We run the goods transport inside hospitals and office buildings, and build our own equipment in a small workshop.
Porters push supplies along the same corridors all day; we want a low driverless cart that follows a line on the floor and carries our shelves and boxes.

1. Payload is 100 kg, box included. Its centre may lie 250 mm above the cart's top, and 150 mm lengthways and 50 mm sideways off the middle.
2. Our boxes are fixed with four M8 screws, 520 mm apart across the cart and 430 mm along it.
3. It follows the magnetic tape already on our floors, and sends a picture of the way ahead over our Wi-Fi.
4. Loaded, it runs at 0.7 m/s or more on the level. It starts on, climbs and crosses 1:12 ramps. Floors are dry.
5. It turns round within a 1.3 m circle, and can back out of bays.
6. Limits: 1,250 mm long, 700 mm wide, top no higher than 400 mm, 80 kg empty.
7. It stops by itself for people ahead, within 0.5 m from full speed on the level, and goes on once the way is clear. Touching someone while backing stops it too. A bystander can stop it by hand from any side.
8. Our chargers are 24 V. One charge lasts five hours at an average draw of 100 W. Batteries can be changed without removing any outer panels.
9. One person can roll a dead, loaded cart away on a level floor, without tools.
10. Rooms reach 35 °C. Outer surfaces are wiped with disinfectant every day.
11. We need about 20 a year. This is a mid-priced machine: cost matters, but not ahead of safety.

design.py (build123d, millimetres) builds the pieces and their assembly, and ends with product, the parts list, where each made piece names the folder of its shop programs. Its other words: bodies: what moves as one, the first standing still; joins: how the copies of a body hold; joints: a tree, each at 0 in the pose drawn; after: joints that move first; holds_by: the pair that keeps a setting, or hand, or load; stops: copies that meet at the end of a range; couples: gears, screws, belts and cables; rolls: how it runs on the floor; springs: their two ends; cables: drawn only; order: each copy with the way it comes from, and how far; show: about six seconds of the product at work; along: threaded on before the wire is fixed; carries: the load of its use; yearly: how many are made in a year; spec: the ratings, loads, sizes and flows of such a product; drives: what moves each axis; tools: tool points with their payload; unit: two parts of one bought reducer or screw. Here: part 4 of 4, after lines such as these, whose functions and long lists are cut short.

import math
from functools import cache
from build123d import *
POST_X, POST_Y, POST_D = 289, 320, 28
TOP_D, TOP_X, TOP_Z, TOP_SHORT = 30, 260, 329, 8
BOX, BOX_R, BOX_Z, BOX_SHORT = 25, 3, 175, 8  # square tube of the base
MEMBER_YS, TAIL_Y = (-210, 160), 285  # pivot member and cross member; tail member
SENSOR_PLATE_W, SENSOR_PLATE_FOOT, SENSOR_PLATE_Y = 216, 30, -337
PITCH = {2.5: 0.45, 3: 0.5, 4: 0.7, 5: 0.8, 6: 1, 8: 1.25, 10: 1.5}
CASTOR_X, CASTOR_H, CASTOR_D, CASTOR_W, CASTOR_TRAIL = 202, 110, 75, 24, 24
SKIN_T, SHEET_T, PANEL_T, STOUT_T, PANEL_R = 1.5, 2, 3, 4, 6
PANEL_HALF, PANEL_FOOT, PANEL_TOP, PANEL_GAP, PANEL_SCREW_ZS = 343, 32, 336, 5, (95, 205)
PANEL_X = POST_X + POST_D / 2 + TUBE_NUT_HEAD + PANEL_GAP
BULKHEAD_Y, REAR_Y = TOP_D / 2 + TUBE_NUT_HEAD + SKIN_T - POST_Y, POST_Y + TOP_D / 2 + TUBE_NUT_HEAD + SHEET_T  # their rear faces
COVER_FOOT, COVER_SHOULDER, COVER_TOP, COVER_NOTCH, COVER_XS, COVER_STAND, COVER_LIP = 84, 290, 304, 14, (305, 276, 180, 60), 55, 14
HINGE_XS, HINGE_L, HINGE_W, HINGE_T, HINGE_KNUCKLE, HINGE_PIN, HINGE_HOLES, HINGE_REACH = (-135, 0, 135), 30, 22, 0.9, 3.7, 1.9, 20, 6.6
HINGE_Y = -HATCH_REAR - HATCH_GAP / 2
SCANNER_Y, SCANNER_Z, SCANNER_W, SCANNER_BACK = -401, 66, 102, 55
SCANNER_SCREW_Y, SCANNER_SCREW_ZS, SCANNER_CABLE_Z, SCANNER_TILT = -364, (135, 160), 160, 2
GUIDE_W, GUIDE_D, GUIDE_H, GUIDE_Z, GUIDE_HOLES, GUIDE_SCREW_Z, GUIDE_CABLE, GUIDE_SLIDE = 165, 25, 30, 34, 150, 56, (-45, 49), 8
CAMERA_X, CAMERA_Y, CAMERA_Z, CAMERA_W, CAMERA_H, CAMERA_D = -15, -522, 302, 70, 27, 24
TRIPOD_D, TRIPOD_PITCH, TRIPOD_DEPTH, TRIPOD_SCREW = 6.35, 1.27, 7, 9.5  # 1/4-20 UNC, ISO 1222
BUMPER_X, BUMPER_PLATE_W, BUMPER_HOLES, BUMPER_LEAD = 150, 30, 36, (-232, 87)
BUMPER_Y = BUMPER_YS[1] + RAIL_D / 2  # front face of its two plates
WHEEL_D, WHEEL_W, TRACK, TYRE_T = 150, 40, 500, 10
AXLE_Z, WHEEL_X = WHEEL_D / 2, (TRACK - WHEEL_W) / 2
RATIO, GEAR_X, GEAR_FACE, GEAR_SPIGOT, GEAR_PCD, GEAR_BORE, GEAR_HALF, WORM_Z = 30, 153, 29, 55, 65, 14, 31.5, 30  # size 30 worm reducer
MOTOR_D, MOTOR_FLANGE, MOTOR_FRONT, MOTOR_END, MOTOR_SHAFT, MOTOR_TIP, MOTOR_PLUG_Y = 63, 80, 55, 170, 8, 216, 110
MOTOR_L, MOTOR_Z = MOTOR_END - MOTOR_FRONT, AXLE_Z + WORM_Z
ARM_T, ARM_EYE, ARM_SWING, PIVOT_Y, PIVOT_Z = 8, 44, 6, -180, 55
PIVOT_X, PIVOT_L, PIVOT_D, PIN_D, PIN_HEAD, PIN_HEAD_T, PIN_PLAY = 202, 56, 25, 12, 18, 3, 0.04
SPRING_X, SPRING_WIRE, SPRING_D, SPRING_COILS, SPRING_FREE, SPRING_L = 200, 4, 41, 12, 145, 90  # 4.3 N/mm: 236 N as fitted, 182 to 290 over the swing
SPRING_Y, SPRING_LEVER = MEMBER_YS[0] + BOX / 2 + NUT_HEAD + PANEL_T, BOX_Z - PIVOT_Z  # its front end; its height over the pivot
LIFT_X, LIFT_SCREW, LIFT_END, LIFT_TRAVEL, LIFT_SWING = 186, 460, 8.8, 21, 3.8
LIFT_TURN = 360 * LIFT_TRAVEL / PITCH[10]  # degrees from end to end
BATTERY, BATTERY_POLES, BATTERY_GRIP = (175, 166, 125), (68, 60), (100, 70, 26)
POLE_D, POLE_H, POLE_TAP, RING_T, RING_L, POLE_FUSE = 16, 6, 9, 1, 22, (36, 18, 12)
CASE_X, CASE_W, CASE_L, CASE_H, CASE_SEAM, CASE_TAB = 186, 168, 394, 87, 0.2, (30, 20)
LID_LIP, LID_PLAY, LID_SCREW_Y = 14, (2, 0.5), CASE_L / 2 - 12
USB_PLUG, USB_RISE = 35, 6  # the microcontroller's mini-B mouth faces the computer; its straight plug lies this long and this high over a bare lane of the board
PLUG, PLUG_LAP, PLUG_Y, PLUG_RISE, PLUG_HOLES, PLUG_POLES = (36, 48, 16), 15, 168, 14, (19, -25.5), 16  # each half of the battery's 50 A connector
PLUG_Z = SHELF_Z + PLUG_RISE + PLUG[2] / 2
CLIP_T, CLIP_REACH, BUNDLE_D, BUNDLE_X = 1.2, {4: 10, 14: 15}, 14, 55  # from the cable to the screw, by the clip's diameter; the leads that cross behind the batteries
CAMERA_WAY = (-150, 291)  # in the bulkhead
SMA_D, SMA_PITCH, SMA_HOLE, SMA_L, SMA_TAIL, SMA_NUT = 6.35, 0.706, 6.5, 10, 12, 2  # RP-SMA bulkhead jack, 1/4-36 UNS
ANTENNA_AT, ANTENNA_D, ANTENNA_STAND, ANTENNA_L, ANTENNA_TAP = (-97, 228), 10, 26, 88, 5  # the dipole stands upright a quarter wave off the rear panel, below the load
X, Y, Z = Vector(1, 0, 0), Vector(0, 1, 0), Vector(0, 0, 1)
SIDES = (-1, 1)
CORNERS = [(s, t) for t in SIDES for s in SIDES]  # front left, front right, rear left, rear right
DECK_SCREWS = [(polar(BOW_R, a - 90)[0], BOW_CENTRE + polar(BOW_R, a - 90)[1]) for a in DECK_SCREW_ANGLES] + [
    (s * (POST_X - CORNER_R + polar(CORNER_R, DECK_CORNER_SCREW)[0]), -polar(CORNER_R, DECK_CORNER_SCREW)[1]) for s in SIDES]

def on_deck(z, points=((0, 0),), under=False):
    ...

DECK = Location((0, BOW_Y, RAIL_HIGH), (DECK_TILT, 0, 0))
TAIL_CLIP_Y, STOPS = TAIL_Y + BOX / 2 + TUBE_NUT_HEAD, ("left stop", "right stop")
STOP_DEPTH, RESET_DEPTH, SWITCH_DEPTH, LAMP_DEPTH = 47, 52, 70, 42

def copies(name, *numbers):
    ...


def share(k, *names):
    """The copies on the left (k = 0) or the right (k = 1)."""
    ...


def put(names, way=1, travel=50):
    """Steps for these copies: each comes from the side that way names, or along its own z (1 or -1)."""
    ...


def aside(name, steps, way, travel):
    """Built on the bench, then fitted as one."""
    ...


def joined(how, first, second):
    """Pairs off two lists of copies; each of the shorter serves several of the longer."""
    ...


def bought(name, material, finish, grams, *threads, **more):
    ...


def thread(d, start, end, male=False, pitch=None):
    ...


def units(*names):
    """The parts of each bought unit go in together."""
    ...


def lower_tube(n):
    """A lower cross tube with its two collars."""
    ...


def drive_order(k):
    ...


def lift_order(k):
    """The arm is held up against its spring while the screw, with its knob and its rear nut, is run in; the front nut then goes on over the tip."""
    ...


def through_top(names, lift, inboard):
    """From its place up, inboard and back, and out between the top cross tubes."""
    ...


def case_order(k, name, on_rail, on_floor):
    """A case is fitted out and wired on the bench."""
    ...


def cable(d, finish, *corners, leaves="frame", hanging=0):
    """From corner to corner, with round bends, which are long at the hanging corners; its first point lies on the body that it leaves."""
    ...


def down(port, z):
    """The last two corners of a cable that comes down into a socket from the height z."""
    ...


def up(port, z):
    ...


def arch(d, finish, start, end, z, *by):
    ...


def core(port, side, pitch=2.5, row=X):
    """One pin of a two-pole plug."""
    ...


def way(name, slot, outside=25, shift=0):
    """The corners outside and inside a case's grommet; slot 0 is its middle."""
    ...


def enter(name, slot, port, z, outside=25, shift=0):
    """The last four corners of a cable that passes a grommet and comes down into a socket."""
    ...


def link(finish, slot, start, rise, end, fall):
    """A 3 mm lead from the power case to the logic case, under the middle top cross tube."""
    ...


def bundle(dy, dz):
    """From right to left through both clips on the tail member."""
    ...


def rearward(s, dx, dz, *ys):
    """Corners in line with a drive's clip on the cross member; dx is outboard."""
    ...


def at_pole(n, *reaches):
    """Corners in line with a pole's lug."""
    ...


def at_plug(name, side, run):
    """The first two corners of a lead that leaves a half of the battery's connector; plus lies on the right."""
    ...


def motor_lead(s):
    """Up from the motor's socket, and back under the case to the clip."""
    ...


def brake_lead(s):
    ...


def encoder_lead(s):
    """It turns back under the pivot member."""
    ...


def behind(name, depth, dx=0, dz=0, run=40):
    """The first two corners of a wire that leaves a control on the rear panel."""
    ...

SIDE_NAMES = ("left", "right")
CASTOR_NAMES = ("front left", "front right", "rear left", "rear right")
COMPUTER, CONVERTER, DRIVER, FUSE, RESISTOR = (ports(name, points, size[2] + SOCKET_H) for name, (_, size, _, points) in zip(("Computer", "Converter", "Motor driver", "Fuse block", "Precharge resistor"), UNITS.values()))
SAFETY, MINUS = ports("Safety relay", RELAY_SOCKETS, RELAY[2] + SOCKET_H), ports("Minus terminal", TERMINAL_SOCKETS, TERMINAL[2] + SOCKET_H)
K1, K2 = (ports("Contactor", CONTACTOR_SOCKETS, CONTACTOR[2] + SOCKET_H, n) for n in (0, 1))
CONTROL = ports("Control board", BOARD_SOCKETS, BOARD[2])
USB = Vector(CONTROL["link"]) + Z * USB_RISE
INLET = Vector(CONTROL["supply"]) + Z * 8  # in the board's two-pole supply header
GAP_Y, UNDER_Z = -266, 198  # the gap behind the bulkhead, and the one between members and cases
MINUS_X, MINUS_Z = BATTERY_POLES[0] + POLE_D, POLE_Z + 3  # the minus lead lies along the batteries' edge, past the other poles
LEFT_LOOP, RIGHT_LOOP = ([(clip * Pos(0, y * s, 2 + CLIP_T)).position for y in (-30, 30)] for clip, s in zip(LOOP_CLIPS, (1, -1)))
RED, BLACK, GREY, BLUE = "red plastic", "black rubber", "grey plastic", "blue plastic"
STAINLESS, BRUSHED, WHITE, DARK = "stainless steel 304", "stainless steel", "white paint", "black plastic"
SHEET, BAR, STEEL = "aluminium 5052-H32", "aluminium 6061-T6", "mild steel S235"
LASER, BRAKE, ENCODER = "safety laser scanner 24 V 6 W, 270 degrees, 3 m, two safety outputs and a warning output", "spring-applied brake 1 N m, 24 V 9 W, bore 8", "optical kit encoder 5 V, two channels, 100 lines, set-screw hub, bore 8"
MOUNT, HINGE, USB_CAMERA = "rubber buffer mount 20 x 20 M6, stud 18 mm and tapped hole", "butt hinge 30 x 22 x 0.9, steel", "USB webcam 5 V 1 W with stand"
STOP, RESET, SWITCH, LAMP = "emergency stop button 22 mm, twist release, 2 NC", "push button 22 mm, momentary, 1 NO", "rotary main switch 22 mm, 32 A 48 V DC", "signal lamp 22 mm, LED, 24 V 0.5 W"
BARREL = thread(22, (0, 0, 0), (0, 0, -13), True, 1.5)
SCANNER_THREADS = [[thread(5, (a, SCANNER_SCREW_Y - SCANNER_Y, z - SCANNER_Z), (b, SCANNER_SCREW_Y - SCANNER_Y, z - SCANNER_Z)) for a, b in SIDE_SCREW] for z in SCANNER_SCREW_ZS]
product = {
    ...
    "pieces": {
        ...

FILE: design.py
        **{f"{size} clip": bought(f"nylon P-clip {d} mm, 10 wide, M4", "PA6", DARK, grams, flexible=True) for size, d, grams in zip(("Small", "Large"), CLIP_REACH, (0.6, 1.2))},
        "Guide sensor": bought("magnetic guide sensor 24 V 2 W, 5 V pulse output, 165 x 30 x 25", BAR, "black paint", 250),
        "Scanner base": bought(LASER, "aluminium A380", "black paint", 350),
        "Scanner housing": bought(LASER, "aluminium A380", "#f2cf12 paint", 480, *SCANNER_THREADS[0]),
        "Scanner hood": bought(LASER, "PC", DARK, 365, *SCANNER_THREADS[1]),
        "Scanner display": bought(LASER, "PC", "#c9c6c0 plastic", 5),
        "Webcam": bought(USB_CAMERA, "ABS", DARK, 73, thread(TRIPOD_D, (0, 0, 0), (0, 0, TRIPOD_DEPTH), pitch=TRIPOD_PITCH)), "Webcam grille": bought(USB_CAMERA, "ABS", "#6b6c70 plastic", 2),
        "Cover standoff": bought(f"hexagon standoff M4 x {COVER_STAND} + 8, male-female", "brass", "nickel", 20, thread(4, (0, 0, 0), (0, 0, -8), True), thread(4, (0, 0, COVER_STAND), (0, 0, COVER_STAND - 8))),
        "Panel spacer": bought(f"aluminium round spacer M4 x {PANEL_GAP}, plain, outside 8", BAR, "aluminium", 0.5),
        "Hinge fixed leaf": bought(HINGE, "zinc steel", "zinc steel", 3.7), "Hinge moving leaf": bought(HINGE, "zinc steel", "zinc steel", 2.7),
        "Stop button body": bought(STOP, "PA6", "yellow plastic", 14, BARREL), "Stop button head": bought(STOP, "PA6", RED, 14), "Stop button contacts": bought(STOP, "PA6", GREY, 28),
        "Reset button body": bought(RESET, "PA6", DARK, 12, BARREL), "Reset button cap": bought(RESET, "PC", BLUE, 2), "Reset button contacts": bought(RESET, "PA6", GREY, 19),
        "Main switch body": bought(SWITCH, "PA6", DARK, 14, BARREL), "Main switch knob": bought(SWITCH, "PA6", RED, 8), "Main switch contacts": bought(SWITCH, "PA6", GREY, 110),
        "Lamp body": bought(LAMP, "PA6", DARK, 14, BARREL), "Lamp lens": bought(LAMP, "PC", "orange plastic", 4),
        "Horn": bought("panel buzzer 22 mm, 24 V 0.5 W, 85 dB", "PA6", DARK, 20, BARREL),
        "Control nut": bought("panel ring nut M22 x 1.5", "PA6", DARK, 3, thread(22, (0, 0, 0), (0, 0, 5), pitch=1.5)),
        "Charging socket": bought("GX20 panel socket, 4 female contacts, 10 A", "zinc", "nickel", 19, thread(20, (0, 0, 0), (0, 0, 13), True, 1)),
        "Charging socket nut": bought("panel nut M20 x 1", "brass", "nickel", 3, thread(20, (0, 0, 0), (0, 0, 3), pitch=1)),
        "Antenna socket": bought("RP-SMA bulkhead jack on a 0.6 m coaxial lead RG316", "brass", "gold", 5, thread(SMA_D, (0, 0, 0), (0, 0, SMA_L), True, SMA_PITCH)),
        "Antenna nut": bought("panel nut 1/4-36 UNS", "brass", "gold", 0.4, thread(SMA_D, (0, 0, 0), (0, 0, SMA_NUT), pitch=SMA_PITCH)),
        "Antenna": bought("right-angle dipole antenna 2.4 and 5 GHz, 2 dBi, RP-SMA plug", "TPE", DARK, 10, thread(SMA_D, (0, 0, 0), (0, 0, ANTENNA_TAP), pitch=SMA_PITCH)),
    },
    "bodies": {
        "frame": ["Front post-1"],
        **{f"{side} arm": share(k, "Drive arm", "Pivot tube", "Spring pad", "Spring guide", "Pivot bush", "Bearing housing", "Bearing outer ring", "Outer spacer", "Bore circlip", "Reducer case", "Reducer screw",
                                "Motor stator", "Brake body", "Encoder plate", "Brake screw", "Encoder body", "Encoder screw", "Motor cover", "Motor cover screw") for k, side in enumerate(SIDE_NAMES)},
        **{f"{side} wheel": share(k, "Axle", "Bearing inner ring", "Inner spacer", "Axle circlip", "Reducer key", "Wheel key", "Reducer output", "Wheel hub", "Tyre", "Wheel washer", "Wheel lock washer", "Wheel screw") for k, side in enumerate(SIDE_NAMES)},
        **{f"{side} rotor": share(k, "Motor rotor", "Brake key", "Brake disc", "Encoder disc", "Encoder set screw") for k, side in enumerate(SIDE_NAMES)},
        **{f"{side} lift screw": share(k, "Lift stud", "Lift nut", "Knob nut", "Lift knob", "Knob bush") for k, side in enumerate(SIDE_NAMES)},
        **{f"{name} fork": [copy] for name, copy in zip(CASTOR_NAMES, copies("Castor fork"))},
        **{f"{name} castor": [copy] for name, copy in zip(CASTOR_NAMES, copies("Castor wheel"))},
        "hatch": copies("Hatch") + copies("Hinge moving leaf") + copies("Hatch screw") + copies("Hinge nut"),
    },
    "joins": [
        # TIG welds of the frame and the drive arms
        *joined("weld", "Side member", "Front post"), *joined("weld", "Side member", "Rear post"),
        *[[f"{name} member-1", side, "weld"] for name in ("Cross", "Pivot", "Tail") for side in copies("Side member")],
        *[[cross, side, "weld"] for cross in copies("Top cross tube") for side in copies("Top side tube")],
        *[join for a, b in (("Tube collar", "Lower cross tube"), ("Tube collar", copies("Front post") + copies("Rear post")), ("Middle post", "Side member"), ("Side rail", "Middle post"), ("Side rail", "Front post"), ("Side rail", "Rear post"),
                            ("Lower rail", "Front post"), ("Rear rail", "Rear post"), ("Upper rail", "Side rail"),
                            ("Front leg", "Top side tube"), ("Rear leg", "Top side tube"), ("Front leg", "Front post"), ("Rear leg", "Rear post"), ("Load insert", copies("Top side tube", 1, 2, 1, 2)),
                            ("Castor pad", "Lower cross tube"), ("Bracket pad", copies("Front post") + copies("Rear post") + copies("Front post", 2, 2)), ("Sensor plate", ["Lower cross tube-1"]),
                            ("Pivot lug", "Pivot member"), ("Bumper plate", "Rear rail"), ("Front skid", "Lower rail"), ("Rear skid", "Rear rail"), ("Pivot tube", "Drive arm"), ("Spring pad", "Drive arm")) for join in joined("weld", a, b)],
        *[join for a, b in (("Rail plug", copies("Side rail") + copies("Lower rail", 1, 1) + copies("Rear rail", 1, 1)), ("Leg plug", copies("Front leg") + copies("Rear leg")), ("Pivot bush", "Pivot tube"), ("Spring guide", "Spring pad"),
                            ("Bearing inner ring", "Axle"), (share(0, "Clinch nut", "Board standoff"), "Logic case"), (share(1, "Clinch nut", "Socket standoff"), "Power case"), ("Bracket nut", "Panel bracket"),
                            ("Pole cap", "Battery")) for join in joined("press", a, b)],
        # A rivet nut holds by the collar that its neck folds into behind the wall; it is drawn before it is set
        *joined("crimp", "Rivet nut", ["Pivot member-1", "Cross member-1"]), *joined("crimp", "Buffer nut", "Pivot member"), *joined("crimp", "Lift rivet nut", "Cross member"),
        *joined("crimp", "Tube nut", ["Front post-1", *copies("Rear post", 1, 1), "Front post-2", *copies("Rear post", 2, 2), *copies("Front leg", 1, 1, 2, 2), *copies("Rear leg", 1, 1, 2, 2),
                                      *["Upper rail-1"] * len(DECK_SCREWS), *copies("Cross member", 1, 1), *copies("Tail member", 1, 1, 1)]),
        # Foam is bonded with adhesive
        *joined("glue", "Battery cushion", "Battery strap"), *joined("glue", "Battery pad", "Battery tray"),
        *joined("clamp", "Safety relay", ["Mounting rail-1"]), *joined("clamp", copies("Minus terminal") + copies("Contactor"), ["Mounting rail-2"]),  # by their own spring feet
    ],
    "joints": [
        *[joint for s, side in zip(SIDES, SIDE_NAMES) for joint in (
            {"name": f"{side} suspension", "type": "hinge", "on": "frame", "moves": f"{side} arm", "at": [s * (PIVOT_X + PIVOT_L / 2), PIVOT_Y, PIVOT_Z], "axis": [1, 0, 0], "range": [-ARM_SWING, ARM_SWING], "holds_by": "load"},
            {"name": f"{side} wheel", "type": "hinge", "on": f"{side} arm", "moves": f"{side} wheel", "at": [s * TRACK / 2, 0, AXLE_Z], "axis": [1, 0, 0]},
            {"name": f"{side} rotor", "type": "hinge", "on": f"{side} arm", "moves": f"{side} rotor", "at": [s * GEAR_X, -MOTOR_FRONT, MOTOR_Z], "axis": [0, -1, 0]},
            {"name": f"{side} lift", "type": "screw", "on": "frame", "moves": f"{side} lift screw", "at": [s * LIFT_X, MEMBER_YS[1], BOX_Z], "axis": [0, -1, 0], "pitch": PITCH[10], "range": [0, LIFT_TURN],
             "after": {f"{side} suspension": LIFT_SWING}})],
        *[joint for (s, t), name in zip(CORNERS, CASTOR_NAMES) for joint in (
            {"name": f"{name} swivel", "type": "hinge", "on": "frame", "moves": f"{name} fork", "at": [s * CASTOR_X, t * POST_Y, CASTOR_H], "axis": [0, 0, 1]},
            {"name": f"{name} castor", "type": "hinge", "on": f"{name} fork", "moves": f"{name} castor", "at": [s * CASTOR_X, t * POST_Y + CASTOR_TRAIL, CASTOR_D / 2], "axis": [1, 0, 0]})],
        {"name": "hatch", "type": "hinge", "on": "frame", "moves": "hatch", "at": list(on_deck(PANEL_T + HINGE_KNUCKLE / 2, [(0, HINGE_Y)])[0].position), "axis": [-1, 0, 0], "range": [0, 170], "holds_by": "hand"},
    ],
    # The arms are drawn on a level floor, and swing only where it rises or falls. A lift screw is parked with its front nut drawn tight against the rivet nut
    "stops": [
        *[stop for k, side in enumerate(SIDE_NAMES) for stop in (
            {"joint": f"{side} suspension", "at": -ARM_SWING, "between": share(k, "Spring pad", "Lift stud")},
            {"joint": f"{side} suspension", "at": ARM_SWING, "between": share(k, "Spring guide", "Buffer rubber")},
            {"joint": f"{side} lift", "at": 0, "between": [share(k, "Lift nut")[0], *share(k, "Lift rivet nut")]},
            {"joint": f"{side} lift", "at": LIFT_TURN, "between": [share(k, "Lift nut")[1], "Tail member-1"]})],
        {"joint": "hatch", "at": 0, "between": ["Hatch-1", "Hatch stop-1"]},
    ],
    "springs": [{"copy": spring, "from": ["frame", [s * SPRING_X, SPRING_Y, BOX_Z]], "to": [f"{side} arm", [s * SPRING_X, SPRING_Y + SPRING_L, BOX_Z]]}
                for s, side, spring in zip(SIDES, SIDE_NAMES, copies("Drive spring"))],
    "couples": [{"follows": f"{side} rotor", "drive": f"{side} wheel", "ratio": RATIO, "between": share(k, "Motor rotor", "Reducer output"), "unit": True} for k, side in enumerate(SIDE_NAMES)],
    # 150 W at 3000 rpm is 0.48 N m; through 30:1 at 65 % the wheel gets 9 N m at 100 rpm, 0.79 m/s
    "drives": [{"joint": f"{side} wheel", "by": share(k, "Motor stator", "Motor rotor"), "rated": 9, "peak": 17, "speed": 600, "brake": True} for k, side in enumerate(SIDE_NAMES)],
    "rolls": {"along": [0, -1, 0], "wheels": [[f"{side} wheel", tyre] for side, tyre in zip(SIDE_NAMES, copies("Tyre"))] + [[f"{name} castor", wheel] for name, wheel in zip(CASTOR_NAMES, copies("Castor wheel"))]},
    "tools": [{"on": "Top cross tube-2", "at": [0, 0, TOP_Z + TOP_D / 2], "payload_kg": 100}],  # the middle of a load that lies on the whole top frame
    "carries": [{"on": copies("Top side tube"), "newtons": 1000}],
    # Supply rails
    #   24 V battery, two 12 V 26 Ah in series, 40 A fuse on the plus pole, battery plug, 30 A fuse, main switch, 4 mm2: feeds contactor K1
    #   24 V charge, 10 A fuse behind the battery plug, 2.5 mm2: charging socket
    #   24 V control, 5 A fuse behind the main switch, 3 A drawn, 1 mm2: control board
    #   24 V drive, behind K1 and K2 in series, 30 A peak: motor driver (4 mm2). K1 closes first and charges the driver through 22 ohm across K2, which follows after 0.3 s
    #   24 V brakes, board fuse F4 of 1.5 A, 0.8 A drawn: out on J8, through two force-guided contacts of the safety relay in series, and back by a cable of its own to J12
    #   24 V logic, board fuse F1 of 1 A, 0.3 A drawn: 5 V regulator, guide sensor, horn and lamp
    #   24 V safety, board fuse F2 of 1.5 A, 0.7 A drawn: safety relay, its two contactor coils, the scanner and the rear bumper
    #   12 V, converter behind board fuse F3 of 2 A, 1.3 A drawn: computer, which feeds the webcam by USB
    #   5 V, regulator on the board, 0.2 A: microcontroller and both encoders
    # Loads and inputs; red and black power wires are single cores, the sheathed control cables carry both leads and their signals
    #   motors, 8 A rated, 15 A peak each: driver outputs, 2 x 2.5 mm2; the driver takes two pulse inputs from the board, and backs at 0.3 m/s at most, with the horn sounding
    #   brakes: low-side switches Q1 and Q2 on the board, pulsed down to half the voltage once they are open, two-core leads; their freewheel path runs through
    #     the safety relay's contacts, so at a stop the suppressors D2 and D3 take the coils' current and the brakes close at once
    #   encoders: shielded four-core leads to the board; straight on to the safety relay's speed monitor (J14), and through 4k7 to the microcontroller, which thus cannot alter them
    #   guide sensor: its 5 V pulses go to an input of the microcontroller; webcam and microcontroller: USB of the computer; horn and lamp: Q3 and Q4
    #   antenna: coaxial lead from the rear panel to the computer's radio port
    # The safety relay drops K1 and K2 and closes the brakes; each of these has inputs of its own
    #   stop buttons, two contacts each: latched until the reset button is pressed and let go
    #   rear bumper, two channels: latched likewise
    #   speed monitor, both encoders: latched if a wheel backs faster than 0.3 m/s, runs forward faster than 0.8, or the two differ by more than a turn on the spot needs
    #   scanner's two safety outputs: it restarts by itself once the protective field has been clear for 2 s
    #   charging socket's two spare contacts: the charger's plug bridges them, and this closed loop, inverted in the relay, bars driving
    #   mirror contacts of K1 and K2: both must be closed before each start, so a welded contactor keeps the cart off
    #   its signal outputs tell the microcontroller (J13) that the scanner's warning field is entered, to slow down first, and that it may drive on
    # Each cable ends on its socket or terminal; the plugs and ferrules of the control cables are not drawn
    "cables": [
        # batteries
        cable(5, BLACK, *at_pole(0, RING_L, 42), (MINUS_X, -90, MINUS_Z), (MINUS_X, 185, MINUS_Z), (MINUS_X, 232, PLUG_Z), *at_plug("Battery plug", -1, 24)[::-1]),
        cable(5, RED, *at_pole(1, RING_L, 44), *at_pole(2, 44, RING_L)),
        cable(5, RED, *at_pole(3, POLE_D / 2 + 3 + POLE_FUSE[0], 80), (BATTERY_POLES[0], 244, PLUG_Z), *at_plug("Battery plug", 1, 36)[::-1]),
        # power case
        cable(5, RED, *at_plug("Battery socket", 1, 22), (CASE_X + PLUG_POLES / 2, 105, 306), *down(FUSE["in"], 266)),
        cable(5, BLACK, *at_plug("Battery socket", -1, 16), (CASE_X - PLUG_POLES / 2, 111, 272), *down(MINUS["battery"], 284)),
        cable(5, RED, *behind("switch", SWITCH_DEPTH, 17, 17, 25), *enter("switch", 6, FUSE["out"], 252)),
        cable(5, RED, *behind("switch", SWITCH_DEPTH, 17, -17, 25), *enter("switch", 2, K1["in"], 280)),
        cable(4, RED, *behind("charge", 10.5, 4, 4), *enter("switch", 5, FUSE["charge"], 254)),
        cable(4, BLACK, *behind("charge", 10.5, 4, -4), *enter("switch", 4, MINUS["charge"], 290)),
        arch(5, RED, K1["out"], K2["in"], 278), arch(5, RED, K2["out"], DRIVER["plus"], 278), arch(5, BLACK, MINUS["driver"], DRIVER["minus"], 282), arch(5, RED, K1["branch"], FUSE["feed"], 286),
        arch(3, RED, K2["branch"], RESISTOR["in"], 272), arch(3, RED, K2["tap"], RESISTOR["out"], 280),
        # from case to case
        link(RED, 1, FUSE["control"], 252, core(INLET, 1, 5.08, Y), 292), link(BLACK, 2, MINUS["board"], 298, core(INLET, -1, 5.08, Y), 288), link(GREY, 5, DRIVER["signal"], 298, CONTROL["driver"], 292),
        link(BLUE, 6, K1["coil"], 286, SAFETY["coil 1"], 274), link(BLUE, 3, K2["coil"], 274, SAFETY["coil 2"], 276),
        link(GREY, 4, K1["mirror"], 274, SAFETY["mirror 1"], 272), link(GREY, 0, K2["mirror"], 298, SAFETY["mirror 2"], 286),
        # logic case
        arch(4, GREY, SAFETY["board"], CONTROL["safety"], 292), arch(3, RED, SAFETY["release"], CONTROL["release"], 272), arch(3, GREY, SAFETY["status"], CONTROL["status"], 272),
        arch(4, BLACK, CONTROL["converter"], CONVERTER["in"], 292), arch(4, BLACK, CONVERTER["out"], COMPUTER["supply"], 270),
        cable(4, BLUE, *up(COMPUTER["link"], 293), *down(tuple(USB - Y * (USB_PLUG + 16)), 293), USB), arch(4, GREY, SAFETY["speed"], CONTROL["speed"], 286, (-205, 20)),
        # rear panel
        cable(5, GREY, *behind("left stop", STOP_DEPTH, -10, -14), *enter("signals", 5, SAFETY["left stop"], 280)),
        cable(5, GREY, *behind("right stop", STOP_DEPTH, -10, -14, 22), (142, 288, 218), (156, 338, 200), *bundle(3.6, 2.3), (-148, 282, 222), *enter("controls", 1, SAFETY["right stop"], 290)),
        cable(3, GREY, *behind("charge", 10.5, -4, -4, 14), *bundle(-0.8, 5.2), (-92, 272, 266), *enter("controls", 2, SAFETY["charge"], 296)),
        *[wire for s, colour in zip(SIDES, (RED, BLUE)) for wire in (
            cable(2, colour, *behind("reset", RESET_DEPTH, 10 * s, -15), *enter("controls", 3, core(SAFETY["reset"], s), 286, shift=1.25 * s)),
            cable(2, colour, *behind("lamp", LAMP_DEPTH, 5 * s), *enter("controls", 6, core(CONTROL["lamp"], s), 252 - 2 * s, shift=1.25 * s)),
            cable(2, colour, *behind("horn", LAMP_DEPTH, 5 * s), *enter("controls", 4, core(CONTROL["horn"], s), 246 - 2 * s, shift=1.25 * s)))],
        cable(2.5, BLACK, *[(ANTENNA_AT[0], REAR_Y - SHEET_T - y, ANTENNA_AT[1]) for y in (SMA_TAIL, 50)], *way("controls", 0, 16), (-150, 110, 292), *down(COMPUTER["antenna"], 292)),
        # sensors
        cable(4, BLACK, *[(BUMPER_LEAD[0], y, z) for y, z in ((BUMPER_Y + STOUT_T, BUMPER_LEAD[1]), (392, BUMPER_LEAD[1]), (392, 154), (TAIL_CLIP_Y + CLIP_T + 2, 154), (TAIL_CLIP_Y + CLIP_T + 2, 215))],
              *way("signals", 6), (-216, 110, 292), *down(SAFETY["bumper"], 292)),
        cable(6, BLACK, (0, SCANNER_Y + SCANNER_BACK, SCANNER_CABLE_Z), (0, GAP_Y, SCANNER_CABLE_Z), *enter("sensors", 3, SAFETY["scanner"], 290, 40)),
        cable(5, BLACK, (GUIDE_CABLE[0], SENSOR_PLATE_Y, GUIDE_CABLE[1]), (GUIDE_CABLE[0], GAP_Y, GUIDE_CABLE[1]), *enter("sensors", 4, CONTROL["guide"], 288, 28)),
        cable(4, BLACK, (CAMERA_X, CAMERA_Y + 8, 274), (CAMERA_X, -496, 274), (16, -470, 256), (22, -440, 232), (-44, -436, 231), (-42, -382, 233), (-2, -382, 244), (2, -410, 272),  # a flat loop on the guard
              (70, -452, 266), (112, -452, 280), *RIGHT_LOOP, (110, -410, 312), (40, -440, 284), (-30, -455, 270), (-110, -452, 276), *LEFT_LOOP,  # and a long one under the upper rail
              (CAMERA_WAY[0], -345, CAMERA_WAY[1]), (CAMERA_WAY[0], -282, CAMERA_WAY[1]), *enter("sensors", 1, COMPUTER["camera"], 270, 18), hanging=17),
        # drives: the leads leave each arm close to its pivot, and are tied together as far as the clip on the cross member
        cable(7, BLACK, *motor_lead(-1), *rearward(-1, -3, -1, 250), (-125, 307, 196), *bundle(0, -3.4)[::-1], (150, 307, 196), (240, 262, 210), *enter("motors", 2, DRIVER["left"], 280, 70), leaves="left arm"),
        cable(7, BLACK, *motor_lead(1), *rearward(1, -3, -1, 186), (156, 205, 211), (196, 223, 218), *enter("motors", 3, DRIVER["right"], 288, 20), leaves="right arm"),
        cable(3, RED, *brake_lead(-1), *rearward(-1, 2.5, 3.5, 186), (-215, 215, 205), *enter("signals", 3, CONTROL["left brake"], 246), leaves="left arm"),
        cable(4, GREY, *encoder_lead(-1), *rearward(-1, 3.5, -2, 200), (-215, 235, 205), *enter("signals", 4, CONTROL["left encoder"], 254, 40), leaves="left arm"),
        cable(3, RED, *brake_lead(1), *rearward(1, 2.5, 3.5, 195), (84, 292, 192), *bundle(-0.6, 1.8), (-166, 234, 238), *enter("signals", 2, CONTROL["right brake"], 246), leaves="right arm"),
        cable(4, GREY, *encoder_lead(1), *rearward(1, 3.5, -2, 189), (82, 278, 192), *bundle(-4.3, 1.2), (-138, 216, 238), *enter("signals", 1, CONTROL["right encoder"], 246, 35), leaves="right arm"),
    ],
    "order": [
        *put(["Front post-1"]), *lower_tube(1), *put(["Front post-2"], X), *put("Side member", Y), *aside("rear end", put(["Rear post-1"]) + lower_tube(2) + put(["Rear post-2"], X), Y, 50),
        *put("Cross member", Z), *put("Pivot member", Z), *put("Tail member", Z), *put("Pivot lug", -Z), *put("Castor pad", -Z), *put("Sensor plate", -Z),
        *put("Lower rail", -Z), *put("Rear rail", -Z), *put("Bumper plate"), *put("Front skid", -Z), *put("Rear skid", -Z), *put("Middle post", Z), *put("Side rail", Z), *put("Bracket pad"),
        *aside("top frame", put(["Top side tube-1"]) + put("Top cross tube", X) + put(["Top side tube-2"], X) + put("Load insert") + put("Front leg", -Z) + put("Rear leg", -Z), Z, 180),
        *put("Upper rail", -Y), *put("Rivet nut"), *put("Buffer nut"), *put("Lift rivet nut"), *put("Tube nut"), *put("Rail plug"),
        *[{"put": copies("Leg plug", n, n + 1), "path": [[0, 0, -15], [0, 80 * t, 0]]} for n, t in zip((1, 3), SIDES)],
        *units("Bumper carrier", "Bumper foam"), *put("Bumper screw"),
        *[step for parts in zip(*map(copies, ("Castor plate", "Castor fork", "Castor wheel"))) for step in put(parts, -Z)], *put("Castor washer"), *put("Castor screw"),
        *put("Spring seat"), *units("Buffer stud", "Buffer rubber"),
        {"put": ["Bulkhead-1"], "path": [[0, 55, 0], [0, 0, -330]]}, *put("Bulkhead screw"), *put("Bulkhead grommet", 1, 20), *put("Camera grommet", 1, 20),
        *drive_order(0), *lift_order(0), *drive_order(1), *lift_order(1),
        *aside("tray", put("Battery tray") + put("Battery pad"), -Z, 170), *put("Tray screw"),
        *units("Mount stud", "Mount rubber", "Mount top"), *put("Large clip"), *put(["Small clip-3"]), *put("Clip screw"),
        *put("Guide sensor", -Y, 40), *put("Guide screw"), *put("Guide washer"), *put("Guide nut"),
        {"put": ["Scanner bracket-1"], "path": [[0, -10, 0], [0, 0, 15], [0, -250, 0]]}, *put("Scanner bracket screw"),
        {"put": [f"Scanner {part}-1" for part in ("base", "housing", "hood", "display")], "path": [[0, -102, 0], [0, 0, 20], [0, -150, 0]]}, *put("Scanner screw"), *put("Scanner shim", Z),
        *aside("camera", put("Camera bracket") + put(["Webcam-1", "Webcam grille-1"]) + put("Webcam screw"), -Y, 150), *put("Camera bracket screw"),
        *[step for n, (s, _) in enumerate(CORNERS, 1) for step in aside(f"bracket {n}", put([f"Panel bracket-{n}"]) + put([f"Bracket nut-{n}"], 1, 10), X * s, 50)],
        *put("Panel bracket screw"), *put("Cover standoff", 1, 20), {"put": ["Front cover-1"], "path": [[0, -15, 0], [0, 0, -5], [300, 0, 0]]}, *put("Cover screw"), *put(["Panel screw-5"]),
        *aside("deck", put("Deck") + put("Hatch stop", -1) + put("Hatch stop screw") + put(copies("Small clip", 1, 2)) + put("Loop washer") + put("Loop screw") + put("Hatch")
               + units("Hinge fixed leaf", "Hinge moving leaf") + put("Hinge screw") + put("Hatch screw") + put("Hinge nut"), Plane(DECK).z_dir, 60), *put("Deck screw"),
        {"group": "rear panel", "steps": put("Rear panel") + units("Stop button body", "Stop button head") + units("Reset button body", "Reset button cap") + units("Main switch body", "Main switch knob")
         + units("Lamp body", "Lamp lens") + put("Horn") + put("Control nut") + put([*copies("Stop button contacts"), "Reset button contacts-1", "Main switch contacts-1"], -1)
         + put("Charging socket", -1) + put("Charging socket nut") + put("Antenna socket", -1) + put("Antenna nut")},
        {"put": ["@rear panel"], "path": [[0, 40, 0], [0, 0, 200]]}, *put("Rear panel screw"), *put("Antenna"),
        *put("Panel spacer"), *put(["Side panel-1"], -X), *put(["Side panel-2"], X), *put("Spacer screw"), *put("Middle screw"), *put(copies("Panel screw", 1, 2, 3, 4)),
        # Cases and batteries go in, and come out, through the open top; to change the batteries, only the battery plug, the lugs and the strap come off
        *case_order(0, "Logic case", copies("Safety relay"), ["Computer-1", "Converter-1", "Control board-1"]),
        *case_order(1, "Power case", copies("Minus terminal") + copies("Contactor"), ["Motor driver-1", "Fuse block-1", "Precharge resistor-1"]),
        {"put": ["Battery socket-1", "Battery plug-1"], "path": [[0, 55, 0], [0, 0, 200]]}, *put("Socket screw", 1, 150),
        *[step for k, s in enumerate(SIDES) for step in through_top(share(k, "Case lid"), LID_LIP - 1, -s * 35)], *put("Lid screw"),
        {"put": ["Battery-1"], "path": [[0, 90, 0], [0, 0, 300]]}, *put(["Battery-2"], Z, 300),
        {"group": "strap", "steps": put("Battery strap") + put("Battery cushion", -Z)}, *through_top(["@strap"], 30, 0), *put("Strap screw"),
        *[step for name in ("Ring terminal", "Pole fuse", "Pole screw", "Pole cap") for step in through_top(copies(name), 40, 0)],
    ],
    "show": [
        {"move": {"roll": 900}, "seconds": 2},
        {"move": {f"{name} swivel": 180 for name in CASTOR_NAMES}, "seconds": 0.8},
        {"move": {"roll": 450}, "seconds": 2.4},
        {"move": {"hatch": 100}, "seconds": 0.6},
        {"move": {"hatch": 0}, "seconds": 0.6},
    ],
    # 60 kg is an estimate
    "spec": {"size": [2 * (PANEL_X + PANEL_T), None, TOP_Z + TOP_D / 2], "grams": 60000, "volts": 24, "watts": 100, "run_hours": 5},
}
